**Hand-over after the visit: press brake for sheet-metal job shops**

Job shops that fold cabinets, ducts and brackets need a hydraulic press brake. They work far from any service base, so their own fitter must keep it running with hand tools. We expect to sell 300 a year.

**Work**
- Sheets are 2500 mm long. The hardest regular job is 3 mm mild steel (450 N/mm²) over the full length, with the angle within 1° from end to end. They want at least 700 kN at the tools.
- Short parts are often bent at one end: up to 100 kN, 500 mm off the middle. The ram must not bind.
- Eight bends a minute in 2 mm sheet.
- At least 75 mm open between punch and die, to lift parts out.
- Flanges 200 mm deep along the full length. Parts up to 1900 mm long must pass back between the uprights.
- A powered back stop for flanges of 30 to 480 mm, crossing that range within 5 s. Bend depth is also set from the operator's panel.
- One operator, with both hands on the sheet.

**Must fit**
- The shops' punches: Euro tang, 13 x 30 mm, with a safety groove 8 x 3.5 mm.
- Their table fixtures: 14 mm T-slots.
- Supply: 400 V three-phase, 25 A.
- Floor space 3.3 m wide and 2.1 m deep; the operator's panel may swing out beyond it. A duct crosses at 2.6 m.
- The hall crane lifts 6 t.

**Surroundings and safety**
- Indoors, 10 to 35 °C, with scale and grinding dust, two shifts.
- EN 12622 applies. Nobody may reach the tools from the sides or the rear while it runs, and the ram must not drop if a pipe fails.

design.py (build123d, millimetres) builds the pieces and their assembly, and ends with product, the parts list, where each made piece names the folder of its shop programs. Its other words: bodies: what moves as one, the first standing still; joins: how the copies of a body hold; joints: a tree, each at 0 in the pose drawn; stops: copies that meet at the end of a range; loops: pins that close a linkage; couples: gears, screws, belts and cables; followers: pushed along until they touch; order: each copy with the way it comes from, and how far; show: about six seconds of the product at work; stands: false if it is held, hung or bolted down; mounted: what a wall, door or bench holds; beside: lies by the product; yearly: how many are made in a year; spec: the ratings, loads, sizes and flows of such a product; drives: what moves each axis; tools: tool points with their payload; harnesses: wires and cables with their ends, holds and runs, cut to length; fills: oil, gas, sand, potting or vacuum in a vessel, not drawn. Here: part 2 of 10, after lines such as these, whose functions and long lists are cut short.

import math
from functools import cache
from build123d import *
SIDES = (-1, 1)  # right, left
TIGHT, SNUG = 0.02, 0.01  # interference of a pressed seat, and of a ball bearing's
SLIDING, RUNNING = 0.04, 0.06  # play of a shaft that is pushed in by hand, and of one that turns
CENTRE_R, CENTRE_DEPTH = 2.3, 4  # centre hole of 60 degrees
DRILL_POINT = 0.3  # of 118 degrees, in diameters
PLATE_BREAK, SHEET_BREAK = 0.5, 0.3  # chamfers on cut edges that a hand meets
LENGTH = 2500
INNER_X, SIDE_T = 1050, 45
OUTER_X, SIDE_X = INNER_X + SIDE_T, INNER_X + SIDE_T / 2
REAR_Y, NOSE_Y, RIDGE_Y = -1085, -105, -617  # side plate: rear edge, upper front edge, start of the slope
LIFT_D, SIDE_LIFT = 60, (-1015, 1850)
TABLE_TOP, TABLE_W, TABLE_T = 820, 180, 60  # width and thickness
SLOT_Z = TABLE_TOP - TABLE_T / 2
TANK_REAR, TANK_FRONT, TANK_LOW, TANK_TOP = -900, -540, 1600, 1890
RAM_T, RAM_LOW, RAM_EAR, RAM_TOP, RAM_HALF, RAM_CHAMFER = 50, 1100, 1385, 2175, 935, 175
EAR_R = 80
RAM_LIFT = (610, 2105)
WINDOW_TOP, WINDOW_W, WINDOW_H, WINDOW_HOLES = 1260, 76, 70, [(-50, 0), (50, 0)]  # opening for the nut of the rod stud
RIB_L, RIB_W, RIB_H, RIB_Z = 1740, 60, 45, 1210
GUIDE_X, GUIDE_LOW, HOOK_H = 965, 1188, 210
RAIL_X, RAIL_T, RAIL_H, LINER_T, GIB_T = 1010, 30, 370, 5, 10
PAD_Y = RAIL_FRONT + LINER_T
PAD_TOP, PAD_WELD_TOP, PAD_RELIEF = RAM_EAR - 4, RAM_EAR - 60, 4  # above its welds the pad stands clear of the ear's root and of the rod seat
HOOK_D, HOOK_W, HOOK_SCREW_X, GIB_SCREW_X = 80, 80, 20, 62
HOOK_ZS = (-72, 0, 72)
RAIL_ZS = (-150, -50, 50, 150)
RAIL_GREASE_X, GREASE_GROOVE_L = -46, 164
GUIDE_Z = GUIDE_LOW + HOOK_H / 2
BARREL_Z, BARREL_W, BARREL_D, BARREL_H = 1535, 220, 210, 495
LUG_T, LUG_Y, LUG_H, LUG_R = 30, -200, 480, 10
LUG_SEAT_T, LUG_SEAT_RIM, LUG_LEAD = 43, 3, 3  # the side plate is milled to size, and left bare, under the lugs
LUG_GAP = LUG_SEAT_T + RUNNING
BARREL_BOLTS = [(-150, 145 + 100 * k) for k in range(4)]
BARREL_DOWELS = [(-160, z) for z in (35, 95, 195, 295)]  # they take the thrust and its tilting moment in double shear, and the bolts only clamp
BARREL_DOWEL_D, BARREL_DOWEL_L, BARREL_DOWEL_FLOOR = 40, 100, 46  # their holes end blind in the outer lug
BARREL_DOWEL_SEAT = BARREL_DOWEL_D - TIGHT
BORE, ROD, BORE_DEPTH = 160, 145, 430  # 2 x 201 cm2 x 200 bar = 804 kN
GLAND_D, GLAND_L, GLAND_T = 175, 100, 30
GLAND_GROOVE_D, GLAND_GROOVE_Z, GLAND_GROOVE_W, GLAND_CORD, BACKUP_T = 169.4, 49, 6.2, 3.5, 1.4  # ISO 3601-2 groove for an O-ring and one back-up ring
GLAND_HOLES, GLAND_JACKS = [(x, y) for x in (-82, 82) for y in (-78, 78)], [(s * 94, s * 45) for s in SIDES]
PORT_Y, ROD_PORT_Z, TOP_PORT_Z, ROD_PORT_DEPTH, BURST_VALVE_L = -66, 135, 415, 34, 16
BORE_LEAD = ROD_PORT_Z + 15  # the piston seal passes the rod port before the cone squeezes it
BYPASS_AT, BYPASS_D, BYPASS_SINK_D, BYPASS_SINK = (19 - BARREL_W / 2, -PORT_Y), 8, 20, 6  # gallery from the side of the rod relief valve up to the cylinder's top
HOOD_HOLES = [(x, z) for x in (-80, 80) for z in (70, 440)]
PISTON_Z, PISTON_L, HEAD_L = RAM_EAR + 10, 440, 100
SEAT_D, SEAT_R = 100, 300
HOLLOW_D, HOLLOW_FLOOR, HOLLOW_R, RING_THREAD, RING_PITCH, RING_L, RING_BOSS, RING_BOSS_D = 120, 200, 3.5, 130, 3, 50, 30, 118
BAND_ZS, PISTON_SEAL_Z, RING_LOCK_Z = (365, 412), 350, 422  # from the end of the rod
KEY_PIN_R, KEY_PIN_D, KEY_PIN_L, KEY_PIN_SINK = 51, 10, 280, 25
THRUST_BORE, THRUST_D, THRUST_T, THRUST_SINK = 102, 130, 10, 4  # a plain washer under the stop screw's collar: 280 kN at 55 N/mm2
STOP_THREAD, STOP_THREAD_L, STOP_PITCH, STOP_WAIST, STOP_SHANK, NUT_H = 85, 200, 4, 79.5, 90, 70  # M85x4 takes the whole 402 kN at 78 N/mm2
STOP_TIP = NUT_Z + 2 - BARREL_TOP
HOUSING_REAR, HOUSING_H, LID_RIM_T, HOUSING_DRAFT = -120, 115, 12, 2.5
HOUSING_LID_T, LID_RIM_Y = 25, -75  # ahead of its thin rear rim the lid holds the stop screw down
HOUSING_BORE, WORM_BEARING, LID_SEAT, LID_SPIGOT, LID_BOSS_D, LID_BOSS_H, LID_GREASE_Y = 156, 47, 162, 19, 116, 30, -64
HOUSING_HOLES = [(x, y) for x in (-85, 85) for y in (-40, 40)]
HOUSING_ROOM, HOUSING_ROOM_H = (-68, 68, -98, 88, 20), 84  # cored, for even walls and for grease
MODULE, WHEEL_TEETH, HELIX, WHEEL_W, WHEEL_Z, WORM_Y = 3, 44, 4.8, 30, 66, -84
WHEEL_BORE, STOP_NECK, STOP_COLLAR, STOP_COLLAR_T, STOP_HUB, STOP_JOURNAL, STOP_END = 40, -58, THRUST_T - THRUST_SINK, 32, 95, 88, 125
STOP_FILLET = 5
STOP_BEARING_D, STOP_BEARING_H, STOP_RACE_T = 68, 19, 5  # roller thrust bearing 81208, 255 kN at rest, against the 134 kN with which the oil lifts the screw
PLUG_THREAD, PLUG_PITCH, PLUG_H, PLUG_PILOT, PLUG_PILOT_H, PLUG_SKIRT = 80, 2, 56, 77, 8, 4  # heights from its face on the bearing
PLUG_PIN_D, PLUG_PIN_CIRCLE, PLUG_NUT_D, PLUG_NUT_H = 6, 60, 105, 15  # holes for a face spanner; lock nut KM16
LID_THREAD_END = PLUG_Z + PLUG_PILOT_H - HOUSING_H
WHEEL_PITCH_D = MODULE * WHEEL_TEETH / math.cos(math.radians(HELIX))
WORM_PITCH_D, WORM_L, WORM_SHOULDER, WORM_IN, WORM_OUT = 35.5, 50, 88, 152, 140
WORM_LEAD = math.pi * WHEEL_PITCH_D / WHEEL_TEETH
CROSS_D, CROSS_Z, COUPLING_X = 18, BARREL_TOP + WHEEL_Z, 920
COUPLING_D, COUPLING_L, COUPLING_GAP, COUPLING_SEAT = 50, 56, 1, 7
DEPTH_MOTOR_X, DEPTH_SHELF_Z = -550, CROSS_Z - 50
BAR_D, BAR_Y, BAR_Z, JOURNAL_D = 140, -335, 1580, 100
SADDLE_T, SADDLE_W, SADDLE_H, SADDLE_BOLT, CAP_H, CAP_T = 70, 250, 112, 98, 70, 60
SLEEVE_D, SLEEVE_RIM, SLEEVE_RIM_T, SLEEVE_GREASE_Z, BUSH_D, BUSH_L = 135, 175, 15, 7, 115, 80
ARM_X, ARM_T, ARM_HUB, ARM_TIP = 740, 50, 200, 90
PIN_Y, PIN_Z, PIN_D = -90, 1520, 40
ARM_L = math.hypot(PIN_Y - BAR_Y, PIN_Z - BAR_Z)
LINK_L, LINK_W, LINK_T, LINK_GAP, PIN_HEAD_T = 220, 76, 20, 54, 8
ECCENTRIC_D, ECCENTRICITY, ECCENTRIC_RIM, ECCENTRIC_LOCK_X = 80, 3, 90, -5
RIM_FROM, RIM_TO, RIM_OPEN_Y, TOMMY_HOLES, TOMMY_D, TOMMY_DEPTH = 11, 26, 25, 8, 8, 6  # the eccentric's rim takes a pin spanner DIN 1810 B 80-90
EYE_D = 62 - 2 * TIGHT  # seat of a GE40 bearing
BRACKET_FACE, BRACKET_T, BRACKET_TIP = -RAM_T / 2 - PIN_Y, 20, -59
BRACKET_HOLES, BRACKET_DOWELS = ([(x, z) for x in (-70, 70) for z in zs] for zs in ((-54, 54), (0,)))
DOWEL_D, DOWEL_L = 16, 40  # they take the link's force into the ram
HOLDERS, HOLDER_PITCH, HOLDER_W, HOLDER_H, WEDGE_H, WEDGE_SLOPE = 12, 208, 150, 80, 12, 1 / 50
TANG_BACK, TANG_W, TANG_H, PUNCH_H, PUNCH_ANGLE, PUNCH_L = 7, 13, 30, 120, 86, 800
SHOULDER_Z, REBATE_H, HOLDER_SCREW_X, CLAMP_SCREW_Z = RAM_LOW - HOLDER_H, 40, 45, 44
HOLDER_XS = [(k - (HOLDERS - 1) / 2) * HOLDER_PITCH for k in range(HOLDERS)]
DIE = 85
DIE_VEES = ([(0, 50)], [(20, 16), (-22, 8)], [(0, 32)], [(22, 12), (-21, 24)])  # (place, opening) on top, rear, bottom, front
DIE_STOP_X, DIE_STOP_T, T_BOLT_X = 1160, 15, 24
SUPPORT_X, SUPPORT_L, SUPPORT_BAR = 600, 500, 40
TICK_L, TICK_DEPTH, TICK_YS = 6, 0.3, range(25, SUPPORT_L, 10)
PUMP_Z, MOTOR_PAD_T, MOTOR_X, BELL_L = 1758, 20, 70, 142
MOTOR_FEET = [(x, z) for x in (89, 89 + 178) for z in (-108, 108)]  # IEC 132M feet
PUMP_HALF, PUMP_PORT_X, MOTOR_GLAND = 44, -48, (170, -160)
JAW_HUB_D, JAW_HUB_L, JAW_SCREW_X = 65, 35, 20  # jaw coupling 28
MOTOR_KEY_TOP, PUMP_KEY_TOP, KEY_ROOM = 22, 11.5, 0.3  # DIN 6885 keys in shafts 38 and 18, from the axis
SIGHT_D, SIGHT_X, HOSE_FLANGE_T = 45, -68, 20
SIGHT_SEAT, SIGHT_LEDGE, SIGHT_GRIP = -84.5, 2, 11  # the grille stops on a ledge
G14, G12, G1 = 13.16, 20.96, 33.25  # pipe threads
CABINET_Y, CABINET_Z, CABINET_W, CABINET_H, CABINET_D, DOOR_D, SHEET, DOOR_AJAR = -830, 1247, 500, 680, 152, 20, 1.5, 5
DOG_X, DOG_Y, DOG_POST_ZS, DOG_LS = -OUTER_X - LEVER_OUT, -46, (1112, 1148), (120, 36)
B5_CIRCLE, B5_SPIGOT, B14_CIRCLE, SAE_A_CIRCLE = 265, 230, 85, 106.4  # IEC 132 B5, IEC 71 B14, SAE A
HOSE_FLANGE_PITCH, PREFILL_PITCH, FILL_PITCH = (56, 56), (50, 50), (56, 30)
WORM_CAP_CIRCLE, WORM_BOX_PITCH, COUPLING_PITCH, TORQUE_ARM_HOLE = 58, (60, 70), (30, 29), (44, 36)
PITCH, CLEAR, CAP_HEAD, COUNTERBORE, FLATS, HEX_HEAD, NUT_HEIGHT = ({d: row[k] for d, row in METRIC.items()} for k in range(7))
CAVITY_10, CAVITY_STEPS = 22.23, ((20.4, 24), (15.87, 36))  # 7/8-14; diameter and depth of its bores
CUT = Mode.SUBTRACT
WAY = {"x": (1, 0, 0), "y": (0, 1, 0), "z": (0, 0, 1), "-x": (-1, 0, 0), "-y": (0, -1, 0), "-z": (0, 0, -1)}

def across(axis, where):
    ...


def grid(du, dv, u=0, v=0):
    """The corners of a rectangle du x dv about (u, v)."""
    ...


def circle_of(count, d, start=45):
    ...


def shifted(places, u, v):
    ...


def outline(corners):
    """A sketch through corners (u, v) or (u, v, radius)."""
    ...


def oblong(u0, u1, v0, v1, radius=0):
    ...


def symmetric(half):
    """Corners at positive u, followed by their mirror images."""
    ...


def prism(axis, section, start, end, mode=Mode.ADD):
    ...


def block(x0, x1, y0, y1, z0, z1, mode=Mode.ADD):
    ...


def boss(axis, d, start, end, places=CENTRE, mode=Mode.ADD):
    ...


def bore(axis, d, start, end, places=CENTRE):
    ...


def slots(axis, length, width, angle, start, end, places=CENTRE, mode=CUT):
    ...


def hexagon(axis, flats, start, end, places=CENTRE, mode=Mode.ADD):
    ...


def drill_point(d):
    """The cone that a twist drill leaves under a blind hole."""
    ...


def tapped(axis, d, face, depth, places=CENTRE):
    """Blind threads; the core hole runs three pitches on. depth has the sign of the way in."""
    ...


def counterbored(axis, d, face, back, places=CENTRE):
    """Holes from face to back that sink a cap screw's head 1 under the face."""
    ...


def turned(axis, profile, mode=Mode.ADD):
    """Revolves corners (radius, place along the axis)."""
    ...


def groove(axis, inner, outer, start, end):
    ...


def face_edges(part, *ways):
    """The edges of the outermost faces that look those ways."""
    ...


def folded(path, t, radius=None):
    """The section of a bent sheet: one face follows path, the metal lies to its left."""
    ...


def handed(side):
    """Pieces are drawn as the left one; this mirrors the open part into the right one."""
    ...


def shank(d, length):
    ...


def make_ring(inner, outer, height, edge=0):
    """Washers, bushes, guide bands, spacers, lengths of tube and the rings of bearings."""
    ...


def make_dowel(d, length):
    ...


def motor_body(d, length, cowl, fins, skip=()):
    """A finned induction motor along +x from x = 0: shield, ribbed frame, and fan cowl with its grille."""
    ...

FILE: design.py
def make_strainer():
    with BuildPart() as strainer:
        turned("z", [(13, -16), (G1 / 2, -16), (G1 / 2, 0), (22, 0), (22, 16), (35, 16), (35, 125), (0, 125), (0, 122), (32, 122), (32, 19), (13, 19)])
        for axis in "xy":
            slots(axis, 85, 20, 90, -36, 36, [(0, 70)])  # mesh windows
    return strainer.part


def make_depth_shelf(dressed=True):
    """Carries the depth motor out from the tank's front wall."""
    reach = WORM_Y + 48 - TANK_FRONT
    with BuildPart() as shelf:
        prism("x", folded([(reach, 0), (0, 0), (0, -300)], 10, 15), -50, 50)
        if dressed:
            chamfer(face_edges(shelf, "x", "-x"), PLATE_BREAK)
        bore("z", CLEAR[6], -10, 0, grid(*WORM_BOX_PITCH, 0, WORM_Y - TANK_FRONT))  # worm box 040 feet
    return shelf.part


def make_shelf_rib():
    with BuildPart() as rib:
        prism("x", [(10, -35), (10, -280), (30, -280), (380, -30), (380, -10), (35, -10)], -5, 5)
    return rib.part


# ---------------------------------------------------------------- ram and guides

def make_ram():
    """Its origin is the middle of its lower edge."""
    ear, top, half, window = RAM_EAR - RAM_LOW, RAM_TOP - RAM_LOW, RAM_T / 2, WINDOW_TOP - RAM_LOW
    with BuildPart() as ram:
        prism("y", symmetric([(LENGTH / 2, 0), (LENGTH / 2, ear), (RAM_HALF, ear, EAR_R), (RAM_HALF, top - RAM_CHAMFER), (RAM_HALF - RAM_CHAMFER, top)]), -half, half)
        bore("y", LIFT_D, -half, half, [(s * RAM_LIFT[0], RAM_LIFT[1] - RAM_LOW) for s in SIDES])
        for s in SIDES:
            prism("y", Pos(s * SIDE_X, window) * outline(symmetric([(WINDOW_W / 2, -WINDOW_H, 30), (WINDOW_W / 2, 0, 15)])), -half, half, CUT)
        block(-LENGTH / 2, LENGTH / 2, TANG_BACK, half, 0, REBATE_H, CUT)
        chamfer([*face_edges(ram, "y", "-y"), max(face_edges(ram, "-z"), key=lambda e: e.center().Y)], PLATE_BREAK)
        tapped("y", 10, TANG_BACK, -20, [(x + s * HOLDER_SCREW_X, REBATE_H / 2) for x in HOLDER_XS for s in SIDES])
        for s in SIDES:
            tapped("y", 5, half, -11, shifted(WINDOW_HOLES, s * SIDE_X, window - WINDOW_H / 2))
            bore("z", CLEAR[24], window, ear, [(s * SIDE_X, 0)])
            tapped("y", 16, -half, 30, shifted(BRACKET_HOLES, s * ARM_X, PIN_Z + LINK_L - RAM_LOW))
            bore("y", DOWEL_D - TIGHT, -half, DOWEL_L / 2 + 2 - half, shifted(BRACKET_DOWELS, s * ARM_X, PIN_Z + LINK_L - RAM_LOW))
        tapped("y", 8, -half, 18, [(DOG_X - 20, z - RAM_LOW) for z in DOG_POST_ZS])
    return ram.part


def make_window_cover():
    """It keeps fingers out of the window, which rises past the hood's edge."""
    half, high = WINDOW_HOLES[1][0] + 10, WINDOW_H / 2 + 8
    with BuildPart() as cover:
        prism("y", oblong(-half, half, -high, high, 8), 0, SHEET)
        bore("y", CLEAR[5], 0, SHEET, WINDOW_HOLES)
    return cover.part


def make_ram_rib():
    with BuildPart() as rib:
        block(-RIB_L / 2, RIB_L / 2, -RIB_W, 0, -RIB_H / 2, RIB_H / 2)
    return rib.part


def make_guide_pad(side):
    """Its origin, like the hook's, is on the inner edge of the face between them."""
    width, back, top = OUTER_X - GUIDE_X, -RAM_T / 2 - PAD_Y, PAD_TOP - GUIDE_Z
    with BuildPart() as pad:
        block(0, width, 0, back, -HOOK_H / 2, top)
        block(0, width, back - PAD_RELIEF, back, PAD_WELD_TOP - GUIDE_Z, top, CUT)
        tapped("y", 16, 0, 30, [(HOOK_SCREW_X, z) for z in HOOK_ZS])
        handed(side)
    return pad.part


def make_guide_hook():
    step, lip = RAIL_X - LINER_T - GUIDE_X, NOSE_Y - GIB_T - 1 - PAD_Y
    with BuildPart() as hook:
        prism("z", [(0, 0), (0, -HOOK_D), (HOOK_W, -HOOK_D), (HOOK_W, lip), (step, lip), (step, 0)], -HOOK_H / 2, HOOK_H / 2)
        counterbored("y", 16, -HOOK_D, 0, [(HOOK_SCREW_X, z) for z in HOOK_ZS])
        bore("y", 10, -HOOK_D, lip, [(GIB_SCREW_X, z) for z in HOOK_ZS])
    return hook.part


def make_guide_rail():
    """One nipple in its outer face greases all three ways."""
    inner, outer, middle = RAIL_X - SIDE_X, SIDE_T / 2, [(RAIL_T / 2, 0)]
    with BuildPart() as rail:
        block(inner, outer, 0, RAIL_T, -RAIL_H / 2, RAIL_H / 2)
        counterbored("y", 12, RAIL_T, 0, [(0, z) for z in RAIL_ZS])
        tapped("x", 6, outer, -8, middle)
        bore("x", 5, inner, outer, middle)
        bore("y", 5, 0, RAIL_T, [(RAIL_GREASE_X, 0)])
    return rail.part


def make_face_liner():
    with BuildPart() as liner:
        block(-42, 42, 0.05 - LINER_T, 0, -90, 90)  # scraped to 0.05 of play
        feed = SIDE_X + RAIL_GREASE_X - (RAIL_X + OUTER_X) / 2
        slots("y", GREASE_GROOVE_L, 4, 90, -LINER_T, 1.5 - LINER_T, [(feed, 0)])
        slots("y", 4 - 2 * feed, 4, 0, -LINER_T, 1.5 - LINER_T, [(0, z) for z in HOOK_ZS])
    return liner.part


def make_edge_liner():
    with BuildPart() as liner:
        block(0, LINER_T - 0.1, -RAIL_T / 2, RAIL_T / 2, -100, 100)
        slots("x", GREASE_GROOVE_L, 4, 90, LINER_T - 1.5, LINER_T)
    return liner.part


def make_guide_gib():
    with BuildPart() as gib:
        block(-16, 16, -GIB_T, -0.05, -100, 100)
        slots("y", GREASE_GROOVE_L, 4, 90, -1.5, 0)
        bore("y", 10.2, -GIB_T, 4 - GIB_T, [(0, z) for z in HOOK_ZS])  # the screws' tips carry it
    return gib.part


# ---------------------------------------------------------------- cylinders and depth stop

def make_barrel(side):
    """Its origin is the middle of its mouth; the ports face the middle of the machine."""
    w, d, slot, lug = BARREL_W / 2, BARREL_D / 2, LUG_GAP / 2, SIDE_T / 2 + LUG_T
    relief, outlet = ([(BYPASS_AT[1], z)] for z in (ROD_PORT_Z, TOP_PORT_Z))
    with BuildPart() as barrel:
        prism("z", symmetric([(w - 6, -d), (w, 6 - d), (w, d - 6), (w - 6, d)]), 0, BARREL_H)
        for s in SIDES:
            prism("z", [(s * slot, 0), (s * slot, LUG_Y + LUG_LEAD), (s * (slot + LUG_LEAD), LUG_Y), (s * (lug - PLATE_BREAK), LUG_Y), (s * lug, LUG_Y + PLATE_BREAK),
                        (s * lug, -d, LUG_R), (s * (lug + 2 * LUG_R), -d), (s * (lug + 2 * LUG_R), 0)], 0, LUG_H)
        bore("x", CLEAR[20], -w, w, BARREL_BOLTS)
        bore("x", BARREL_DOWEL_SEAT, -w, BARREL_DOWEL_FLOOR, BARREL_DOWELS)
        turned("z", [(0, 0), (GLAND_D / 2 + 1.5, 0), (GLAND_D / 2, 5), (GLAND_D / 2, GLAND_L + 1), (BORE / 2 + 3, GLAND_L + 1),
                     (BORE / 2 + 3, BORE_LEAD), (BORE / 2, BORE_LEAD + 15), (BORE / 2, BORE_DEPTH), (0, BORE_DEPTH)], CUT)
        turned("z", [(0, BORE_DEPTH), (STOP_SHANK / 2, BORE_DEPTH), (STOP_SHANK / 2, BARREL_H - THRUST_SINK - 1), (STOP_SHANK / 2 + 1, BARREL_H - THRUST_SINK), (0, BARREL_H - THRUST_SINK)], CUT)
        bore("z", THRUST_D, BARREL_H - THRUST_SINK, BARREL_H)
        groove("z", STOP_SHANK - 1, STOP_SHANK + 10, BARREL_H - 30, BARREL_H - 22)
        tapped("z", 16, 0, 32, GLAND_HOLES)
        tapped("z", 16, BARREL_H, -34, HOUSING_HOLES)
        tapped("y", 8, d, -16, HOOD_HOLES)
        tapped("x", G12, -w, ROD_PORT_DEPTH, [(PORT_Y, ROD_PORT_Z)])  # G1/2 port, deep enough for the burst valve under the elbow
        bore("x", 12, -w, 0, [(PORT_Y, ROD_PORT_Z)])
        bore("x", 25, -w, 0, [(PORT_Y, TOP_PORT_Z)])
        tapped("x", 8, -w, 14, grid(*PREFILL_PITCH, PORT_Y, TOP_PORT_Z))
        # Rod relief valve: oil that the burst valve has shut in goes from its nose, up the gallery, to the piston's top
        tapped("x", CAVITY_10, -w, 13, relief)  # cavity 10
        for size, depth in (*CAVITY_STEPS, (10, w)):
            bore("x", size, -w, depth - w, relief)
        bore("z", BYPASS_D, ROD_PORT_Z, BARREL_H, [BYPASS_AT])
        bore("z", BYPASS_SINK_D, BARREL_H - BYPASS_SINK, BARREL_H, [BYPASS_AT])
        tapped("z", G14, BARREL_H - BYPASS_SINK, -13, [BYPASS_AT])
        bore("x", BYPASS_D, -w, 0, outlet)
        tapped("x", G14, -w, 13, outlet)
        handed(side)
    return barrel.part


def make_barrel_dowel():
    """ISO 8735, with a thread for the puller. Without its air flat"""
    r = BARREL_DOWEL_D / 2
    with BuildPart() as dowel:
        turned("z", [(0, 0), (r - 1.5, 0), (r, 5), (r, BARREL_DOWEL_L - 2), (r - 2, BARREL_DOWEL_L), (0, BARREL_DOWEL_L)])
        tapped("z", 20, BARREL_DOWEL_L, -30)
    return dowel.part


def make_gland():
    with BuildPart() as gland:
        prism("z", oblong(-105, 105, -100, 100, 22), -GLAND_T, 0)
        turned("z", [(0, 0), (GLAND_D / 2 - 0.04, 0), (GLAND_D / 2 - 0.04, GLAND_L - 3), (GLAND_D / 2 - 1, GLAND_L), (0, GLAND_L)])
        r = ROD / 2 + 0.25
        turned("z", [(0, -GLAND_T), (r + 1, -GLAND_T), (r, 1 - GLAND_T), (r, GLAND_L - 3), (r + 1, GLAND_L), (0, GLAND_L)], CUT)
        groove("z", ROD, ROD + 8, -26, -19)  # wiper
        groove("z", ROD, ROD + 15, -12, 0)  # rod seal
        for z in (15, 65):
            groove("z", ROD, ROD + 5, z, z + 25)  # guide bands
        groove("z", GLAND_GROOVE_D, GLAND_D, GLAND_GROOVE_Z, GLAND_GROOVE_Z + GLAND_GROOVE_W)  # O-ring, with its back-up ring on the side away from the oil
        counterbored("z", 16, -GLAND_T, 0, GLAND_HOLES)
        bore("z", 8, -GLAND_T, 0, GLAND_JACKS)  # M8, to jack it out of the barrel
    return gland.part


def ball_cap(z, d, top, mode):
    """The ball of the rod's seat, d across, from its lowest point z up to top."""
    with BuildSketch(Plane.XZ) as section:
        with BuildLine():
            arc = ThreePointArc(*[(r, z + SEAT_R - math.sqrt(SEAT_R**2 - r**2)) for r in (10, d / 4, d / 2)])
            Polyline(arc @ 1, (d / 2, top), (10, top), arc @ 0)
        make_face()
    revolve(section.sketch, Axis.Z, mode=mode)


def make_piston():
    """Piston and rod in one, hollow for the stop nut. Its origin is the pole of its spherical end."""
    head, r, seat, thread_r = PISTON_L - HEAD_L, BORE / 2 - 0.25, PISTON_L - RING_L, RING_THREAD / 2
    with BuildPart() as piston:
        ball_cap(0, SEAT_D + 4, 7, Mode.ADD)
        turned("z", [(0, 7), (ROD / 2 - 3, 7), (ROD / 2, 15), (ROD / 2, head), (r - 1, head), (r, head + 1), (r, PISTON_L - 2), (r - 2, PISTON_L), (0, PISTON_L)])
        groove("z", ROD - 1, BORE, head - 4, head)  # run-out for the grinding wheel
        turned("z", [(0, HOLLOW_FLOOR - 3), (25, HOLLOW_FLOOR - 3), (25, HOLLOW_FLOOR), (HOLLOW_D / 2, HOLLOW_FLOOR, HOLLOW_R), (HOLLOW_D / 2, seat - 0.5), (HOLLOW_D / 2 + 0.5, seat),
                     (thread_r, seat), (thread_r, PISTON_L - 0.5), (thread_r + 0.5, PISTON_L), (0, PISTON_L)], CUT)
        groove("z", RING_THREAD - 1, RING_THREAD + 1, seat, seat + 2 * RING_PITCH)
        groove("z", BORE - 15, BORE, PISTON_SEAL_Z, PISTON_SEAL_Z + 10)
        for z in BAND_ZS:
            groove("z", BORE - 5, BORE, z, z + 20)
        bore("x", 8, HOLLOW_D / 2, r, [(0, RING_LOCK_Z)])  # the stop ring's set screw lies under a guide band
        bore("z", KEY_PIN_D - 2 * TIGHT, HOLLOW_FLOOR - KEY_PIN_SINK - 3, HOLLOW_FLOOR, [(0, KEY_PIN_R)])
        with Locations((0, KEY_PIN_R, HOLLOW_FLOOR - KEY_PIN_SINK - 3)):
            drill_point(KEY_PIN_D - 2 * TIGHT)
        tapped("z", 24, 0, 45)
    return piston.part


def make_key_pin():
    """Pressed into the piston's floor and held by the stop ring above, it keeps the stop nut from turning."""
    with BuildPart() as pin:
        add(make_dowel(KEY_PIN_D, KEY_PIN_L))
        tapped("z", 5, KEY_PIN_L, -10)  # for a puller
    return pin.part


def make_rod_seat():
    with BuildPart() as seat:
        turned("z", [(0, 0), (SEAT_D / 2 - 1, 0), (SEAT_D / 2, 1), (SEAT_D / 2, 16), (0, 16)])
        ball_cap(PISTON_Z - RAM_EAR, SEAT_D + 4, 20, CUT)
        bore("z", 25, 0, 16)
    return seat.part


def make_stop_ring():
    """Screwed into the piston: it lands on the stop nut below, and on the barrel's roof above."""
    top, r, neck, hole = RING_L + RING_BOSS, RING_THREAD / 2, RING_BOSS_D / 2, STOP_THREAD / 2 + 1.5
    with BuildPart() as ring:
        turned("z", [(hole, 0), (r - 2.5, 0), (r, 2.5), (r, RING_L - 2.5), (r - 2.5, RING_L), (neck, RING_L, 2), (neck, top - 1), (neck - 1, top), (hole + 1, top), (hole, top - 1)])
        block(-r, r, -8, 8, top - 8, top, CUT)  # for the spanner, and for oil
        bore("z", KEY_PIN_D + 0.1, 0, top, [(0, KEY_PIN_R)])  # marked off from the piston, the ring screwed home
    return ring.part


def make_stop_nut():
    r, hole = HOLLOW_D / 2 - 1, STOP_THREAD / 2
    with BuildPart() as nut:
        turned("z", [(hole + 1, 0), (r - 2, 0), (r, 2), (r, NUT_H - 1), (r - 1, NUT_H), (hole + 1, NUT_H), (hole, NUT_H - 1), (hole, 1)])
        bore("z", KEY_PIN_D + 0.5, 0, NUT_H, circle_of(4, 2 * KEY_PIN_R, 90))  # one for the key pin, three for oil
    return nut.part


def make_thrust_washer():
    return make_ring(THRUST_BORE, THRUST_D + 4 * TIGHT, THRUST_T, 0.5)


def make_stop_screw():
    """Its origin is level with the top of the barrel. The piston pulls its collar onto the thrust washer; against the oil's lift the thrust plug holds it there, without play."""
    seat, neck, rim, top = WHEEL_Z - WHEEL_W / 2, STOP_TIP + STOP_THREAD_L, THRUST_D / 2, STOP_COLLAR + STOP_COLLAR_T
    r, crest, waist, hub = (d / 2 for d in (STOP_SHANK - RUNNING, STOP_THREAD, STOP_WAIST, STOP_HUB))
    journal, small = ((WHEEL_BORE + fit) / 2 for fit in (-RUNNING, TIGHT))
    with BuildPart() as screw:
        turned("z", [(0, STOP_TIP + CENTRE_DEPTH), (CENTRE_R, STOP_TIP), (crest - 4, STOP_TIP), (crest, STOP_TIP + 4), (crest, neck), (waist, neck + 10), (waist, STOP_NECK - 20, 20), (r, STOP_NECK),
                     (r, STOP_COLLAR, STOP_FILLET), (rim - 1, STOP_COLLAR), (rim, STOP_COLLAR + 1), (rim, top - 1), (rim - 1, top), (hub, top, 3), (hub, seat - 1), (hub - 1, seat), (small, seat, 0.8),
                     (small, STOP_JOURNAL - 1), (journal, STOP_JOURNAL), (journal, STOP_END - 1), (journal - 1, STOP_END), (CENTRE_R, STOP_END), (0, STOP_END - CENTRE_DEPTH)])
        slots("y", 25, 12, 90, 15, 21, [(0, WHEEL_Z)])  # keyed shaft 40
    return screw.part


def make_worm_wheel():
    """A helical wheel, hobbed at the worm's lead angle."""
    pitch_r = WHEEL_PITCH_D / 2
    pressure = math.atan(math.tan(math.radians(20)) / math.cos(math.radians(HELIX)))
    base, root, tip = pitch_r * math.cos(pressure), pitch_r - 1.25 * MODULE, pitch_r + MODULE
    twist = math.degrees(WHEEL_W * math.tan(math.radians(HELIX)) / pitch_r)

    def flank(tooth, hand):
        for r in (root, pitch_r - 0.3 * MODULE, tip):
            roll = math.acos(base / r)
            half = (math.pi / 2 - 0.1) / WHEEL_TEETH + math.tan(pressure) - pressure - math.tan(roll) + roll  # 0.3 of backlash
            angle = 2 * math.pi * tooth / WHEEL_TEETH + hand * half - math.radians(twist / 2)
            yield r * math.cos(angle), r * math.sin(angle)

    with BuildPart() as wheel:
        with BuildSketch(Plane.XY.offset(-WHEEL_W / 2), mode=Mode.PRIVATE) as teeth:
            with BuildLine():
                for k in range(WHEEL_TEETH):
                    rising, falling = list(flank(k, -1)), list(flank(k, 1))
                    ThreePointArc(*rising)
                    Line(rising[-1], falling[-1])
                    ThreePointArc(*falling[::-1])
                    Line(falling[0], next(flank(k + 1, -1)))
            make_face()
        add(Solid.extrude_linear_with_rotation(teeth.sketch.face(), (0, 0, -WHEEL_W / 2), (0, 0, WHEEL_W), twist))
        turned("z", [(0, -WHEEL_W / 2), (21, -WHEEL_W / 2), (20, 1 - WHEEL_W / 2), (20, WHEEL_W / 2 - 1), (21, WHEEL_W / 2), (0, WHEEL_W / 2)], CUT)
        block(-6, 6, 0, 23.3, -WHEEL_W, WHEEL_W, CUT)  # keyed hub 40
    return wheel.part


def make_worm_blank():
    tip, seat, journal, r = WORM_PITCH_D / 2 + MODULE, WORM_SHOULDER + 16, 10 + SNUG / 2, CROSS_D / 2  # shaft seat 6204

    def shaft(end):
        return [(tip, WORM_L / 2 - 4), (13, WORM_L / 2), (13, WORM_SHOULDER), (journal, WORM_SHOULDER), (journal, seat - 1), (r, seat), (r, end - 2), (r - 1, end), (0, end)]

    with BuildPart() as blank:
        turned("z", [*[(radius, -z) for radius, z in shaft(WORM_OUT)[::-1]], *shaft(WORM_IN)])
    return blank.part


def make_worm():
    """Along z, the long end toward the cross shaft; the short end has a square for trimming by hand."""
    root, tip, slope = WORM_PITCH_D / 2 - 1.25 * MODULE, WORM_PITCH_D / 2 + MODULE, math.tan(math.radians(20))
    narrow, wide = WORM_LEAD / 4 - 1.25 * MODULE * slope, WORM_LEAD / 4 + (MODULE + 0.5) * slope
    with BuildPart() as worm:
        add(make_worm_blank())
        gap = Plane.XZ * outline([(root, -narrow), (tip + 0.5, -wide), (tip + 0.5, wide), (root, narrow)])
        one_turn = sweep(gap, Edge.make_helix(WORM_LEAD, WORM_LEAD, root), is_frenet=True, mode=Mode.PRIVATE)
        for k in range(-4, 4):
            add(Pos(0, 0, k * WORM_LEAD) * one_turn, mode=CUT)
        with Locations((0, 0, 7 - WORM_OUT)), PolarLocations(12, 4):
            Box(10, 20, 14, mode=CUT)
    return worm.part


def make_housing_room(low=0):
    """The room round the wheel, as its core leaves it."""
    with BuildPart() as room:
        prism("z", oblong(*HOUSING_ROOM), low, HOUSING_ROOM_H)
        fillet(room.edges().group_by(Axis.Z)[-1], 6)
    return room.part


def make_worm_housing():
    w, front, draft = BARREL_W / 2, BARREL_D / 2, HOUSING_DRAFT
    with BuildPart() as housing:
        prism("x", [(HOUSING_REAR, 0), (front, 0), (front - draft, HOUSING_H), (HOUSING_REAR + draft, HOUSING_H)], -w, w)  # with draft
        bore("z", HOUSING_BORE, 0, HOUSING_H)
        add(make_housing_room(), mode=CUT)
        bore("z", LID_SEAT, HOUSING_H - LID_SPIGOT - 2, HOUSING_H)
        bore("z", CLEAR[16], 0, HOUSING_H, HOUSING_HOLES)
        bore("x", WORM_BEARING, -w, w, [(WORM_Y, WHEEL_Z)])  # housing seat 6204
        for s in SIDES:
            tapped("x", 5, s * w, -s * 10, shifted([*circle_of(4, WORM_CAP_CIRCLE), TORQUE_ARM_HOLE], WORM_Y, WHEEL_Z))
    return housing.part


def make_housing_lid():
    r = LID_SEAT / 2 - 0.05
    with BuildPart() as lid:
        prism("z", oblong(-BARREL_W / 2, BARREL_W / 2, HOUSING_REAR + HOUSING_DRAFT, BARREL_D / 2 - HOUSING_DRAFT, 2), 0, HOUSING_LID_T)
        block(-BARREL_W / 2, BARREL_W / 2, HOUSING_REAR, LID_RIM_Y, LID_RIM_T, HOUSING_LID_T, CUT)
        turned("z", [(0, 0), (r, 0), (r, 1 - LID_SPIGOT), (r - 1, -LID_SPIGOT), (LID_BOSS_D / 2, -LID_SPIGOT), (LID_BOSS_D / 2, -LID_BOSS_H), (0, -LID_BOSS_H)])
        bore("z", PLUG_PILOT, -LID_BOSS_H, HOUSING_LID_T)
        bore("z", PLUG_THREAD, LID_THREAD_END, HOUSING_LID_T)
        bore("z", PLUG_THREAD + 1, LID_THREAD_END - 2 * PLUG_PITCH, LID_THREAD_END)  # run-out of the thread
        bore("z", CLEAR[16], 0, HOUSING_LID_T, HOUSING_HOLES)
        tapped("z", 6, HOUSING_LID_T, -8, [(0, LID_GREASE_Y)])  # grease falls into the mesh
        bore("z", 5, -LID_SPIGOT, HOUSING_LID_T, [(0, LID_GREASE_Y)])
    return lid.part


def make_thrust_plug():
    """Screwed down in the lid to 2.5 kN and locked, it takes out the stop screw's end play, and later the thrust washer's wear."""
    r, pilot, race, seat = PLUG_THREAD / 2, (PLUG_PILOT - SLIDING) / 2, STOP_BEARING_D / 2 + 0.05, 22 - TIGHT
    pins, floor = circle_of(2, PLUG_PIN_CIRCLE, 90), PLUG_H - 8
    with BuildPart() as plug:
        turned("z", [(seat, 0), (race, 0), (race, -PLUG_SKIRT), (pilot - 1, -PLUG_SKIRT), (pilot, 1 - PLUG_SKIRT), (pilot, PLUG_PILOT_H), (r, PLUG_PILOT_H + 1.5),
                     (r, PLUG_H - 1.5), (r - 1.5, PLUG_H), (seat + 1, PLUG_H), (seat, PLUG_H - 1)])
        bore("z", PLUG_PIN_D, floor, PLUG_H, pins)
        with Locations(*[(x, y, floor) for x, y in pins]):
            drill_point(PLUG_PIN_D)
    return plug.part

def make_worm_cap():
    with BuildPart() as cap:
        turned("z", [(9.5, 5), (15, 5), (15, -3), (15.5, -4), (20, -4), (20, -7.9), (22.95, -7.9), (23.45, -7.4), (23.45, 0), (34, 0), (34, 7.5), (33.5, 8), (9.5, 8)])  # seat of a seal 18 x 30
        bore("z", CLEAR[5], 0, 8, circle_of(4, WORM_CAP_CIRCLE))
    return cap.part


def make_cross_shaft():
    with BuildPart() as shaft:
        boss("x", CROSS_D, 0.5 - COUPLING_X, COUPLING_X - 0.5)
        slots("z", 50, 6, 0, CROSS_D / 2 - 3.5, CROSS_D, [(DEPTH_MOTOR_X, 0)])  # keyed shaft 18
    return shaft.part


def make_coupling_half(threaded):
    """Half of a smooth split muff with sunk screws."""
    r, end, screws = COUPLING_D / 2, COUPLING_L / 2, grid(*COUPLING_PITCH)
    with BuildPart() as half:
        turned("x", [(CROSS_D / 2, -end), (r - 1, -end), (r, 1 - end), (r, end - 1), (r - 1, end), (CROSS_D / 2, end)])
        split(bisect_by=Plane.XY.offset(COUPLING_GAP / 2))
        if threaded:
            tapped("z", 6, 0, 11, screws)
        else:
            bore("z", CLEAR[6], 0, r, screws)
            bore("z", COUNTERBORE[6], COUPLING_SEAT, r, screws)
    return half.part


def make_depth_motor():
    """IEC 71 motor on a worm box 040. The hollow shaft lies along y, the motor along x."""
    with BuildPart() as motor:
        motor_body(136, 215, 70, 28, skip=[(60, 120)])
        boss("x", 105, -10, 0)
        boss("x", 60, -30, -10)
        prism("z", oblong(55, 135, -40, 40, 8), 45, 88)  # terminal box
        prism("y", oblong(-125, -25, -90, 32, 8), -36.5, 36.5)
        bore("y", 30.2, -37, 37, [(-75, -40)])
        bore("z", 6, -90, -76, grid(*WORM_BOX_PITCH[::-1], -75, 0))
    return motor.part


def make_keyed_sleeve(inner, outer, length, key, key_top, collar=0, apex=None):
    """The hollow shaft of a bought unit, along x about its middle; a collar takes a set screw, and a mitre gear is drawn as its pitch cone."""
    with BuildPart() as sleeve:
        boss("x", outer, -length / 2, length / 2 + collar)
        if apex is not None:
            turned("x", [(0, apex + 13), (12.9, apex + 13), (19.9, apex + 20), (0, apex + 20)])
        bore("x", inner, -length / 2, length / 2 + collar)
        block(-length / 2, length / 2 + collar, -key / 2, key / 2, 0, key_top, CUT)
        if collar:
            bore("y", 5, -outer, 0, [((length + collar) / 2, 0)])
    return sleeve.part


def make_encoder_hub(shaft, outer, length):
    """The hollow shaft of an encoder, with a set screw 5 from its end."""
    with BuildPart() as hub:
        boss("z", outer, 0, length)
        bore("z", shaft, 0, length)
        bore("x", 5, -outer, 0, [(0, length - 5)])
    return hub.part


def make_depth_encoder():
    """Counter, encoder and end switches round the cross shaft. Its origin is on the shaft, in the housing's inner face."""
    with BuildPart() as encoder:
        prism("x", oblong(-26, 26, 38, 76, 4), 12, 125)
        prism("x", oblong(-26, 26, -26, 50, 12), 85, 125)
        block(0, 3, 20, 52, 38, 60)  # torque arm
        block(0, 3, 37, 52, 28, 38)
        block(3, 12, 20, 23, 42, 60)
        bore("x", 28.2, 85, 125)
        bore("x", CLEAR[5], 0, 3, [TORQUE_ARM_HOLE])
    return encoder.part


# ---------------------------------------------------------------- synchroniser

def make_torsion_bar():
    shoulder, end = INNER_X - SADDLE_T - SLEEVE_RIM_T - 0.5, INNER_X - 4
    half = [(BAR_D / 2, shoulder - 3), (BAR_D / 2 - 3, shoulder), (JOURNAL_D / 2 - 0.04, shoulder, 2), (JOURNAL_D / 2 - 0.04, end - 3), (JOURNAL_D / 2 - 2, end), (0, end)]
    with BuildPart() as bar:
        turned("x", [*half, *[(r, -x, *radius) for r, x, *radius in half[::-1]]])
    return bar.part


def make_swing_arm():
    lean = math.asin((ARM_HUB - ARM_TIP) / 2 / ARM_L)
    along, up = math.sin(lean) / 2, math.cos(lean) / 2
    with BuildPart() as arm:
        prism("x", [(ARM_HUB * along, -ARM_HUB * up), (ARM_L + ARM_TIP * along, -ARM_TIP * up), (ARM_L + ARM_TIP * along, ARM_TIP * up), (ARM_HUB * along, ARM_HUB * up)], -ARM_T / 2, ARM_T / 2)
        boss("x", ARM_HUB, -ARM_T / 2, ARM_T / 2)
        boss("x", ARM_TIP, -ARM_T / 2, ARM_T / 2, [(ARM_L, 0)])
        bore("x", BAR_D + 0.1, -ARM_T / 2, ARM_T / 2)
        bore("x", EYE_D, -ARM_T / 2, ARM_T / 2, [(ARM_L, 0)])
    return arm.part


def make_bar_saddle():
    with BuildPart() as saddle:
        block(-SADDLE_T / 2, SADDLE_T / 2, -SADDLE_W / 2, SADDLE_W / 2, -SADDLE_H, 0)
        bore("x", SLEEVE_D, -SADDLE_T / 2, SADDLE_T / 2)
        bore("z", CLEAR[16], -SADDLE_H, 0, [(0, s * SADDLE_BOLT) for s in SIDES])
        bore("z", 8 - TIGHT, -SLEEVE_D / 2 - 14, 0)  # a dowel keeps the sleeve from turning
    return saddle.part


def make_bar_cap():
    with BuildPart() as cap:
        prism("x", symmetric([(SADDLE_W / 2, 0.5), (SADDLE_W / 2, CAP_H), (75, CAP_H), (45, 105)]), -CAP_T / 2, CAP_T / 2)
        bore("x", SLEEVE_D, -SADDLE_T / 2, SADDLE_T / 2)
        bore("z", CLEAR[16], 0, CAP_H, [(0, s * SADDLE_BOLT) for s in SIDES])
    return cap.part


def make_bar_sleeve():
    seat, r, rim, end = BUSH_D / 2 - TIGHT, SLEEVE_D / 2, SLEEVE_RIM / 2, 3 - SADDLE_T
    with BuildPart() as sleeve:
        turned("z", [(seat, end + 1), (seat + 1, end), (r - 1, end), (r, end + 1), (r, 0), (rim, 0), (rim, SLEEVE_RIM_T - 2), (rim - 2, SLEEVE_RIM_T), (seat + 1, SLEEVE_RIM_T), (seat, SLEEVE_RIM_T - 1)])
        groove("z", SLEEVE_D - 1, SLEEVE_D + 1, -3, 0)
        tapped("y", 6, rim, -8, [(0, SLEEVE_GREASE_Z)])  # grease nipple
        bore("y", 5, 0, rim, [(0, SLEEVE_GREASE_Z)])
        bore("y", 9, -r, 0, [(0, -SADDLE_T / 2)])
    return sleeve.part


def make_bar_bush():
    """Its origin is the sleeve's."""
    with BuildPart() as bush:
        boss("z", BUSH_D, SLEEVE_RIM_T - BUSH_L, SLEEVE_RIM_T)
        bore("z", JOURNAL_D, SLEEVE_RIM_T - BUSH_L, SLEEVE_RIM_T)
        chamfer(bush.edges().filter_by(GeomType.CIRCLE), 1.5)
        bore("y", 5, 0, BUSH_D, [(0, SLEEVE_GREASE_Z)])
        slots("y", BUSH_L - 8, 6, 90, 0, JOURNAL_D / 2 + 1.5, [(0, SLEEVE_RIM_T - BUSH_L / 2)])
    return bush.part


def make_grease_nipple():
    with BuildPart() as nipple:
        turned("z", [*shank(6, 5), (2, 3), (2, 6), (3.2, 8), (2, 11), (0, 11)])
        hexagon("z", 7, 0, 3)
    return nipple.part


def make_link():
    with BuildPart() as link:
        slots("x", LINK_L + LINK_W, LINK_W, 90, -LINK_T / 2, LINK_T / 2, [(0, LINK_L / 2)], Mode.ADD)
        bore("x", PIN_D, -LINK_T / 2, LINK_T / 2, [(0, 0), (0, LINK_L)])
    return link.part


def make_link_pin():
    grip = LINK_GAP + 2 * LINK_T
    with BuildPart() as pin:
        turned("z", [(0, -grip), (PIN_D / 2 - 1, -grip), (PIN_D / 2 - 0.015, 3 - grip), (PIN_D / 2 - 0.015, 0), (26, 0), (26, PIN_HEAD_T - 1), (25, PIN_HEAD_T), (0, PIN_HEAD_T)])
        groove("z", PIN_D - 1, PIN_D + 1, -3, 0)  # run-out for the grinding wheel
        tapped("z", 12, -grip, 24)
        tapped("z", 6, PIN_HEAD_T, -8)  # grease goes from a nipple to the groove in the bearing's bore
        bore("z", 5, -grip / 2 - 3, PIN_HEAD_T)
        with Locations((0, 0, -grip / 2 - 3)):
            drill_point(5)
        bore("x", 3, 0, PIN_D, [(0, -grip / 2)])
    return pin.part


def make_spherical_ring(plain, ball, width):
    """The ball or the race of a spherical plain bearing; plain is the diameter of its cylindrical face."""
    edge = math.sqrt(ball**2 - width**2) / 2
    with BuildPart() as ring:
        with BuildSketch(Plane.XZ):
            with BuildLine():
                ThreePointArc((edge, -width / 2), (ball / 2, 0), (edge, width / 2))
                Polyline((edge, width / 2), (plain / 2, width / 2), (plain / 2, -width / 2), (edge, -width / 2))
            make_face()
        revolve(axis=Axis.Z)
    return ring.part


def make_link_spacer():
    return make_ring(PIN_D + 0.2, 46, (LINK_GAP - 28) / 2 - 0.2)  # leaves the bearing its end play


def make_pin_washer():
    return make_ring(CLEAR[12], 52, 6)


def make_bracket_casting():
    """The link bracket as cast in steel."""
    root = BRACKET_FACE - BRACKET_T - 2
    with BuildPart() as casting:
        loft([across("y", BRACKET_FACE) * oblong(-90, 90, -74, 74, 12), across("y", root) * oblong(-89, 89, -73, 73, 11)])
        loft([across("y", root) * oblong(-24, 24, -64, 64, 5), across("y", -30) * oblong(-22.5, 22.5, -56, 56, 5), across("y", BRACKET_TIP) * oblong(-21.5, 21.5, -27, 27, 5)], ruled=True)
        fillet([e for e in casting.edges() if abs(e.center().Y - root) < 0.01 and abs(e.center().X) < 30 and abs(e.center().Z) < 70], 4)
    return casting.part


def make_link_bracket():
    seat = BRACKET_FACE - BRACKET_T
    with BuildPart() as bracket:
        add(make_bracket_casting())
        bore("x", ECCENTRIC_D, -30, 30, [(-ECCENTRICITY, 0)])
        bore("x", ECCENTRIC_RIM + 1, RIM_FROM, 30, [(-ECCENTRICITY, 0)])
        block(RIM_FROM, 30, BRACKET_TIP, RIM_OPEN_Y, -70, 70, CUT)  # lays the eccentric's rim open
        bore("y", CLEAR[16], seat, BRACKET_FACE, BRACKET_HOLES)
        bore("y", 30, seat - 2, seat, BRACKET_HOLES)
        bore("y", DOWEL_D, seat - 2, BRACKET_FACE, BRACKET_DOWELS)
        bore("y", 10, BRACKET_TIP, 0, [(ECCENTRIC_LOCK_X, 0)])
    return bracket.part


def make_eccentric():
    """Turned by the holes in its rim, with the links on, it lifts one end of the ram by up to 3."""
    r, rim = ECCENTRIC_D / 2 - 0.02, ECCENTRIC_RIM / 2
    with BuildPart() as hole:
        turned("x", [(0, -TOMMY_DEPTH - 0.3 * TOMMY_D), (TOMMY_D / 2, -TOMMY_DEPTH), (TOMMY_D / 2, 1), (0, 1)])
    with BuildPart() as bush:
        turned("x", [(0, -20), (r - 1, -20), (r, -19), (r, RIM_FROM), (rim, RIM_FROM), (rim, RIM_TO - 0.5), (rim - 0.5, RIM_TO), (0, RIM_TO)])
        groove("x", ECCENTRIC_D - 1, ECCENTRIC_D + 1, RIM_FROM - 3, RIM_FROM)
        with Locations(across("x", (RIM_FROM + RIM_TO) / 2)), PolarLocations(rim, TOMMY_HOLES):
            add(hole.part, mode=CUT)
        bore("x", EYE_D, -20, RIM_TO, [(ECCENTRICITY, 0)])
    return bush.part


# ---------------------------------------------------------------- tooling

def make_punch_holder():
    """Euro clamp. Its origin, like the punch's, is on the bend line at the punch's shoulder."""
    w, top, rise = HOLDER_W / 2, HOLDER_H - WEDGE_H, WEDGE_SLOPE * HOLDER_W / 2
    with BuildPart() as holder:
        prism("y", [(-w, 0), (w, 0), (w, top + rise), (-w, top - rise)], -20, TANG_BACK)
        block(-w, w, TANG_BACK, TANG_BACK + TANG_W - 1, TANG_H + 2, HOLDER_H + REBATE_H - 3)
        slots("y", 14, CLEAR[10], 90, TANG_BACK, 30, [(s * HOLDER_SCREW_X, HOLDER_H + REBATE_H / 2) for s in SIDES])
        slots("y", 30, CLEAR[6], 0, TANG_BACK, 30, [(0, HOLDER_H - WEDGE_H / 2)])
        tapped("y", 10, TANG_BACK + TANG_W - 1, -22, [(s * HOLDER_SCREW_X, CLAMP_SCREW_Z) for s in SIDES])
    return holder.part


def make_crowning_wedge():
    w, rise = HOLDER_W / 2, WEDGE_SLOPE * HOLDER_W / 2
    with BuildPart() as wedge:
        prism("y", [(-w, -WEDGE_H - rise), (w, rise - WEDGE_H), (w, 0), (-w, 0)], -20, TANG_BACK)
        tapped("y", 6, TANG_BACK, -12, [(0, -WEDGE_H / 2)])
    return wedge.part


def make_punch_clamp():
    """It rocks on its heel onto the tang, and its lip lies in the safety groove."""
    face = TANG_BACK + TANG_W
    with BuildPart() as clamp:
        prism("x", [(face, 1), (face + 8, 1), (face + 15, 12), (face + 15, 64), (face - 1, 64), (face - 1, 56), (face, 56), (face, 11.45), (face - 3, 11.45), (face - 3, 5), (face, 5)], -HOLDER_W / 2, HOLDER_W / 2)
        bore("y", CLEAR[10], face, face + 15, [(s * HOLDER_SCREW_X, CLAMP_SCREW_Z) for s in SIDES])
    return clamp.part


def make_punch(length=PUNCH_L):
    front, back, steep = TANG_BACK + TANG_W, TANG_BACK + TANG_W - 26, 1 / math.tan(math.radians(PUNCH_ANGLE / 2))
    with BuildPart() as punch:
        prism("x", [(0, -PUNCH_H, 0.8), (front, front * steep - PUNCH_H), (front, 3.5), (front - 3.5, 3.5), (front - 3.5, 11.5), (front, 11.5), (front, TANG_H - 1), (front - 1, TANG_H),
                    (TANG_BACK + 1, TANG_H), (TANG_BACK, TANG_H - 1), (TANG_BACK, 0), (back, 0), (back, -16), (1, -22, 16), (1, -105, 16), (back, -111), (back, -back * steep - PUNCH_H)],
              -length / 2, length / 2)
    return punch.part


def make_die():
    steep = 1 / math.tan(math.radians(PUNCH_ANGLE / 2))
    with BuildPart() as die:
        Box(LENGTH, DIE, DIE)
        for turn, vees in enumerate(DIE_VEES):
            for place, opening in vees:
                vee = outline([(place - opening / 2, DIE / 2), (place, (DIE - opening * steep) / 2, 1), (place + opening / 2, DIE / 2)])
                prism("x", Rot(0, 0, 90 * turn) * vee, -LENGTH / 2, LENGTH / 2, CUT)
        for s in SIDES:
            tapped("x", 16, s * LENGTH / 2, -s * 32, [(0, -4)])  # for the pins by which it is turned over
    return die.part


def make_die_stop():
    """Its origin is on the table's edge, level with the T-slot."""
    screw = TABLE_TOP + DIE / 2 - SLOT_Z
    with BuildPart() as stop:
        prism("y", symmetric([(45, -25, 3), (45, screw + 5, 3), (25, screw + 25, 3)]), 0, DIE_STOP_T)
        bore("y", CLEAR[12], 0, DIE_STOP_T, [(s * T_BOLT_X, 0) for s in SIDES])
        bore("y", 12, 0, DIE_STOP_T, [(0, screw)])
    return stop.part


def make_t_nut():
    """T-nut 14; z = 0 is the table's edge."""
    with BuildPart() as nut:
        prism("x", symmetric([(11, -23), (11, -15), (6.8, -15), (6.8, -7)]), -11, 11)
        bore("z", 12, -23, -7)
    return nut.part


def make_support_plate():
    with BuildPart() as plate:
        prism("y", symmetric([(45, -28, 3), (45, 60, 3), (28, TABLE_TOP + DIE - SLOT_Z - 2, 3)]), 0, DIE_STOP_T)
        bore("y", CLEAR[12], 0, DIE_STOP_T, [(s * T_BOLT_X, 0) for s in SIDES])
    return plate.part


def make_support_arm():
    """Its top is level with the die."""
    half = SUPPORT_BAR / 2
    with BuildPart() as arm:
        block(-half, half, 0, SUPPORT_L, -SUPPORT_BAR, 0)
        slots("z", SUPPORT_L - 80, 11, 90, -SUPPORT_BAR, 0, [(0, SUPPORT_L / 2 + 15)])
        slots("z", 2 * TICK_L, 1, 0, -TICK_DEPTH, 0, [(half, y) for y in TICK_YS])
    return arm.part


def make_support_stop():
    """Round, so that it needs no squaring."""
    with BuildPart() as stop:
        turned("z", [(5, 0), (20, 0), (20, 18.5), (18.5, 20), (5, 20)])
    return stop.part


# ---------------------------------------------------------------- pump set, valves and pipes

def make_pump_motor():
    """IEC 132M B35, its feet toward +y and its terminal box below. Its origin is the middle of the flange face."""
    with BuildPart() as motor:
        motor_body(262, 400, 120, 40, skip=[(0, 68), (126, 144), (216, 234), (245, 360)])
        for start in (60, 235):  # lugs and bolts of the end shields
            boss("x", 26, start, start + 40, circle_of(4, 226)[1:3])
            hexagon("x", 13, start - 6, start, circle_of(4, 232)[1:3])
        with Locations(Rot(135, 0, 0)):
            block(120, 205, -17, 17, 100, 116)  # rating plate
        turned("x", [(0, -4), (B5_SPIGOT / 2, -4), (B5_SPIGOT / 2, 0), (150, 0), (150, 14), (0, 14)])  # IEC 132 B5 motor
        bore("x", 14.5, 0, 14, circle_of(4, B5_CIRCLE))
        for s in SIDES:
            prism("x", [(132, s * 70), (132, s * 128), (117, s * 128), (117, s * 92), (50, s * 88), (60, s * 70)], 62, 279)
        bore("y", 12, 117, 132, MOTOR_FEET)
        prism("z", oblong(140, 260, -60, 60, 8), -178, -85)  # terminal box and its lid
        prism("z", oblong(135, 265, -65, 65, 10), -192, -178)
        boss("z", 18, -188, -172, grid(126, 126, 200))  # ears and screws of the lid
        boss("z", 10, -195, -188, grid(126, 126, 200))
        boss("y", 30, 60, 82, [MOTOR_GLAND])
        boss("y", 30, -140, -100, [(170, 0)])
        with Locations(Pos(170, -162, 0) * Rot(0, 90, 0)):
            Torus(20, 6)  # eye bolt
        bore("x", 40.2, -4, 270)
    return motor.part


def make_motor_shaft(d, length, inside, key, key_l, key_depth):
    """A motor's or pump's shaft along x: its keyed end stands out toward -x."""
    with BuildPart() as shaft:
        boss("x", d + TIGHT, -length, 0)
        boss("x", d + 2, 0, inside)
        slots("z", key_l, key, 0, d / 2 - key_depth, d, [(3 + key_l / 2 - length, 0)])
    return shaft.part


def make_bell_housing():
    """Its origin is on the motor's flange face. The wall, 16 thick and growing toward the flange, feeds the pump's end as the casting freezes."""
    inside = [(70, 18 - BELL_L, 5), (71, -100, 10), (75.5, -90, 10), (80, -5)]
    with BuildPart() as bell:
        turned("x", [(B5_SPIGOT / 2, 0), (150 - PLATE_BREAK, 0), (150, -PLATE_BREAK), (150, PLATE_BREAK - 16), (150 - PLATE_BREAK, -16), (97, -16, 8), (91, -95),
                     (87, -98, 3), (85, -BELL_L, 4), (41.3, -BELL_L), (41.3, 18 - BELL_L), *inside, (B5_SPIGOT / 2, -5)])
        bore("x", 12, -16, 0, circle_of(4, B5_CIRCLE))  # IEC 132 B5 bell
        bore("x", 10, -BELL_L, 18 - BELL_L, circle_of(2, SAE_A_CIRCLE, 90))  # SAE A mount
        bore("y", SIGHT_D, -100, SIGHT_SEAT, [(SIGHT_X, 0)])
        bore("y", SIGHT_D - 2 * SIGHT_LEDGE, -100, -60, [(SIGHT_X, 0)])
        with Locations(Plane((SIGHT_X, SIGHT_SEAT, 0), z_dir=WAY["y"])):
            Cone(SIGHT_D / 2, 0, DRILL_POINT * SIGHT_D, align=(Align.CENTER, Align.CENTER, Align.MIN), mode=CUT)
    return bell.part


def make_jaw_hub(shaft, key, key_top):
    """Jaw hub 28: its face at x = 0, the jaws toward -x. It slides on by hand, and a set screw on the key holds it."""
    hole, r = (shaft + SLIDING) / 2, JAW_HUB_D / 2
    with BuildPart() as hub:
        turned("x", [(hole, 0), (r, 0), (r, JAW_HUB_L), (hole + 1, JAW_HUB_L), (hole, JAW_HUB_L - 1)])
        block(0, JAW_HUB_L, -key / 2, key / 2, 0, key_top + KEY_ROOM, CUT)
        bore("z", 8, 0, r, [(JAW_SCREW_X, 0)])  # M8
        boss("x", 12, -17, 0, circle_of(4, 52, 22.5))  # jaws
    return hub.part


def make_spider():
    with BuildPart() as spider:
        boss("x", 62, -10, 10)
        bore("x", 30, -10, 10)
        bore("x", 12, -10, 10, circle_of(8, 52, 22.5))
    return spider.part
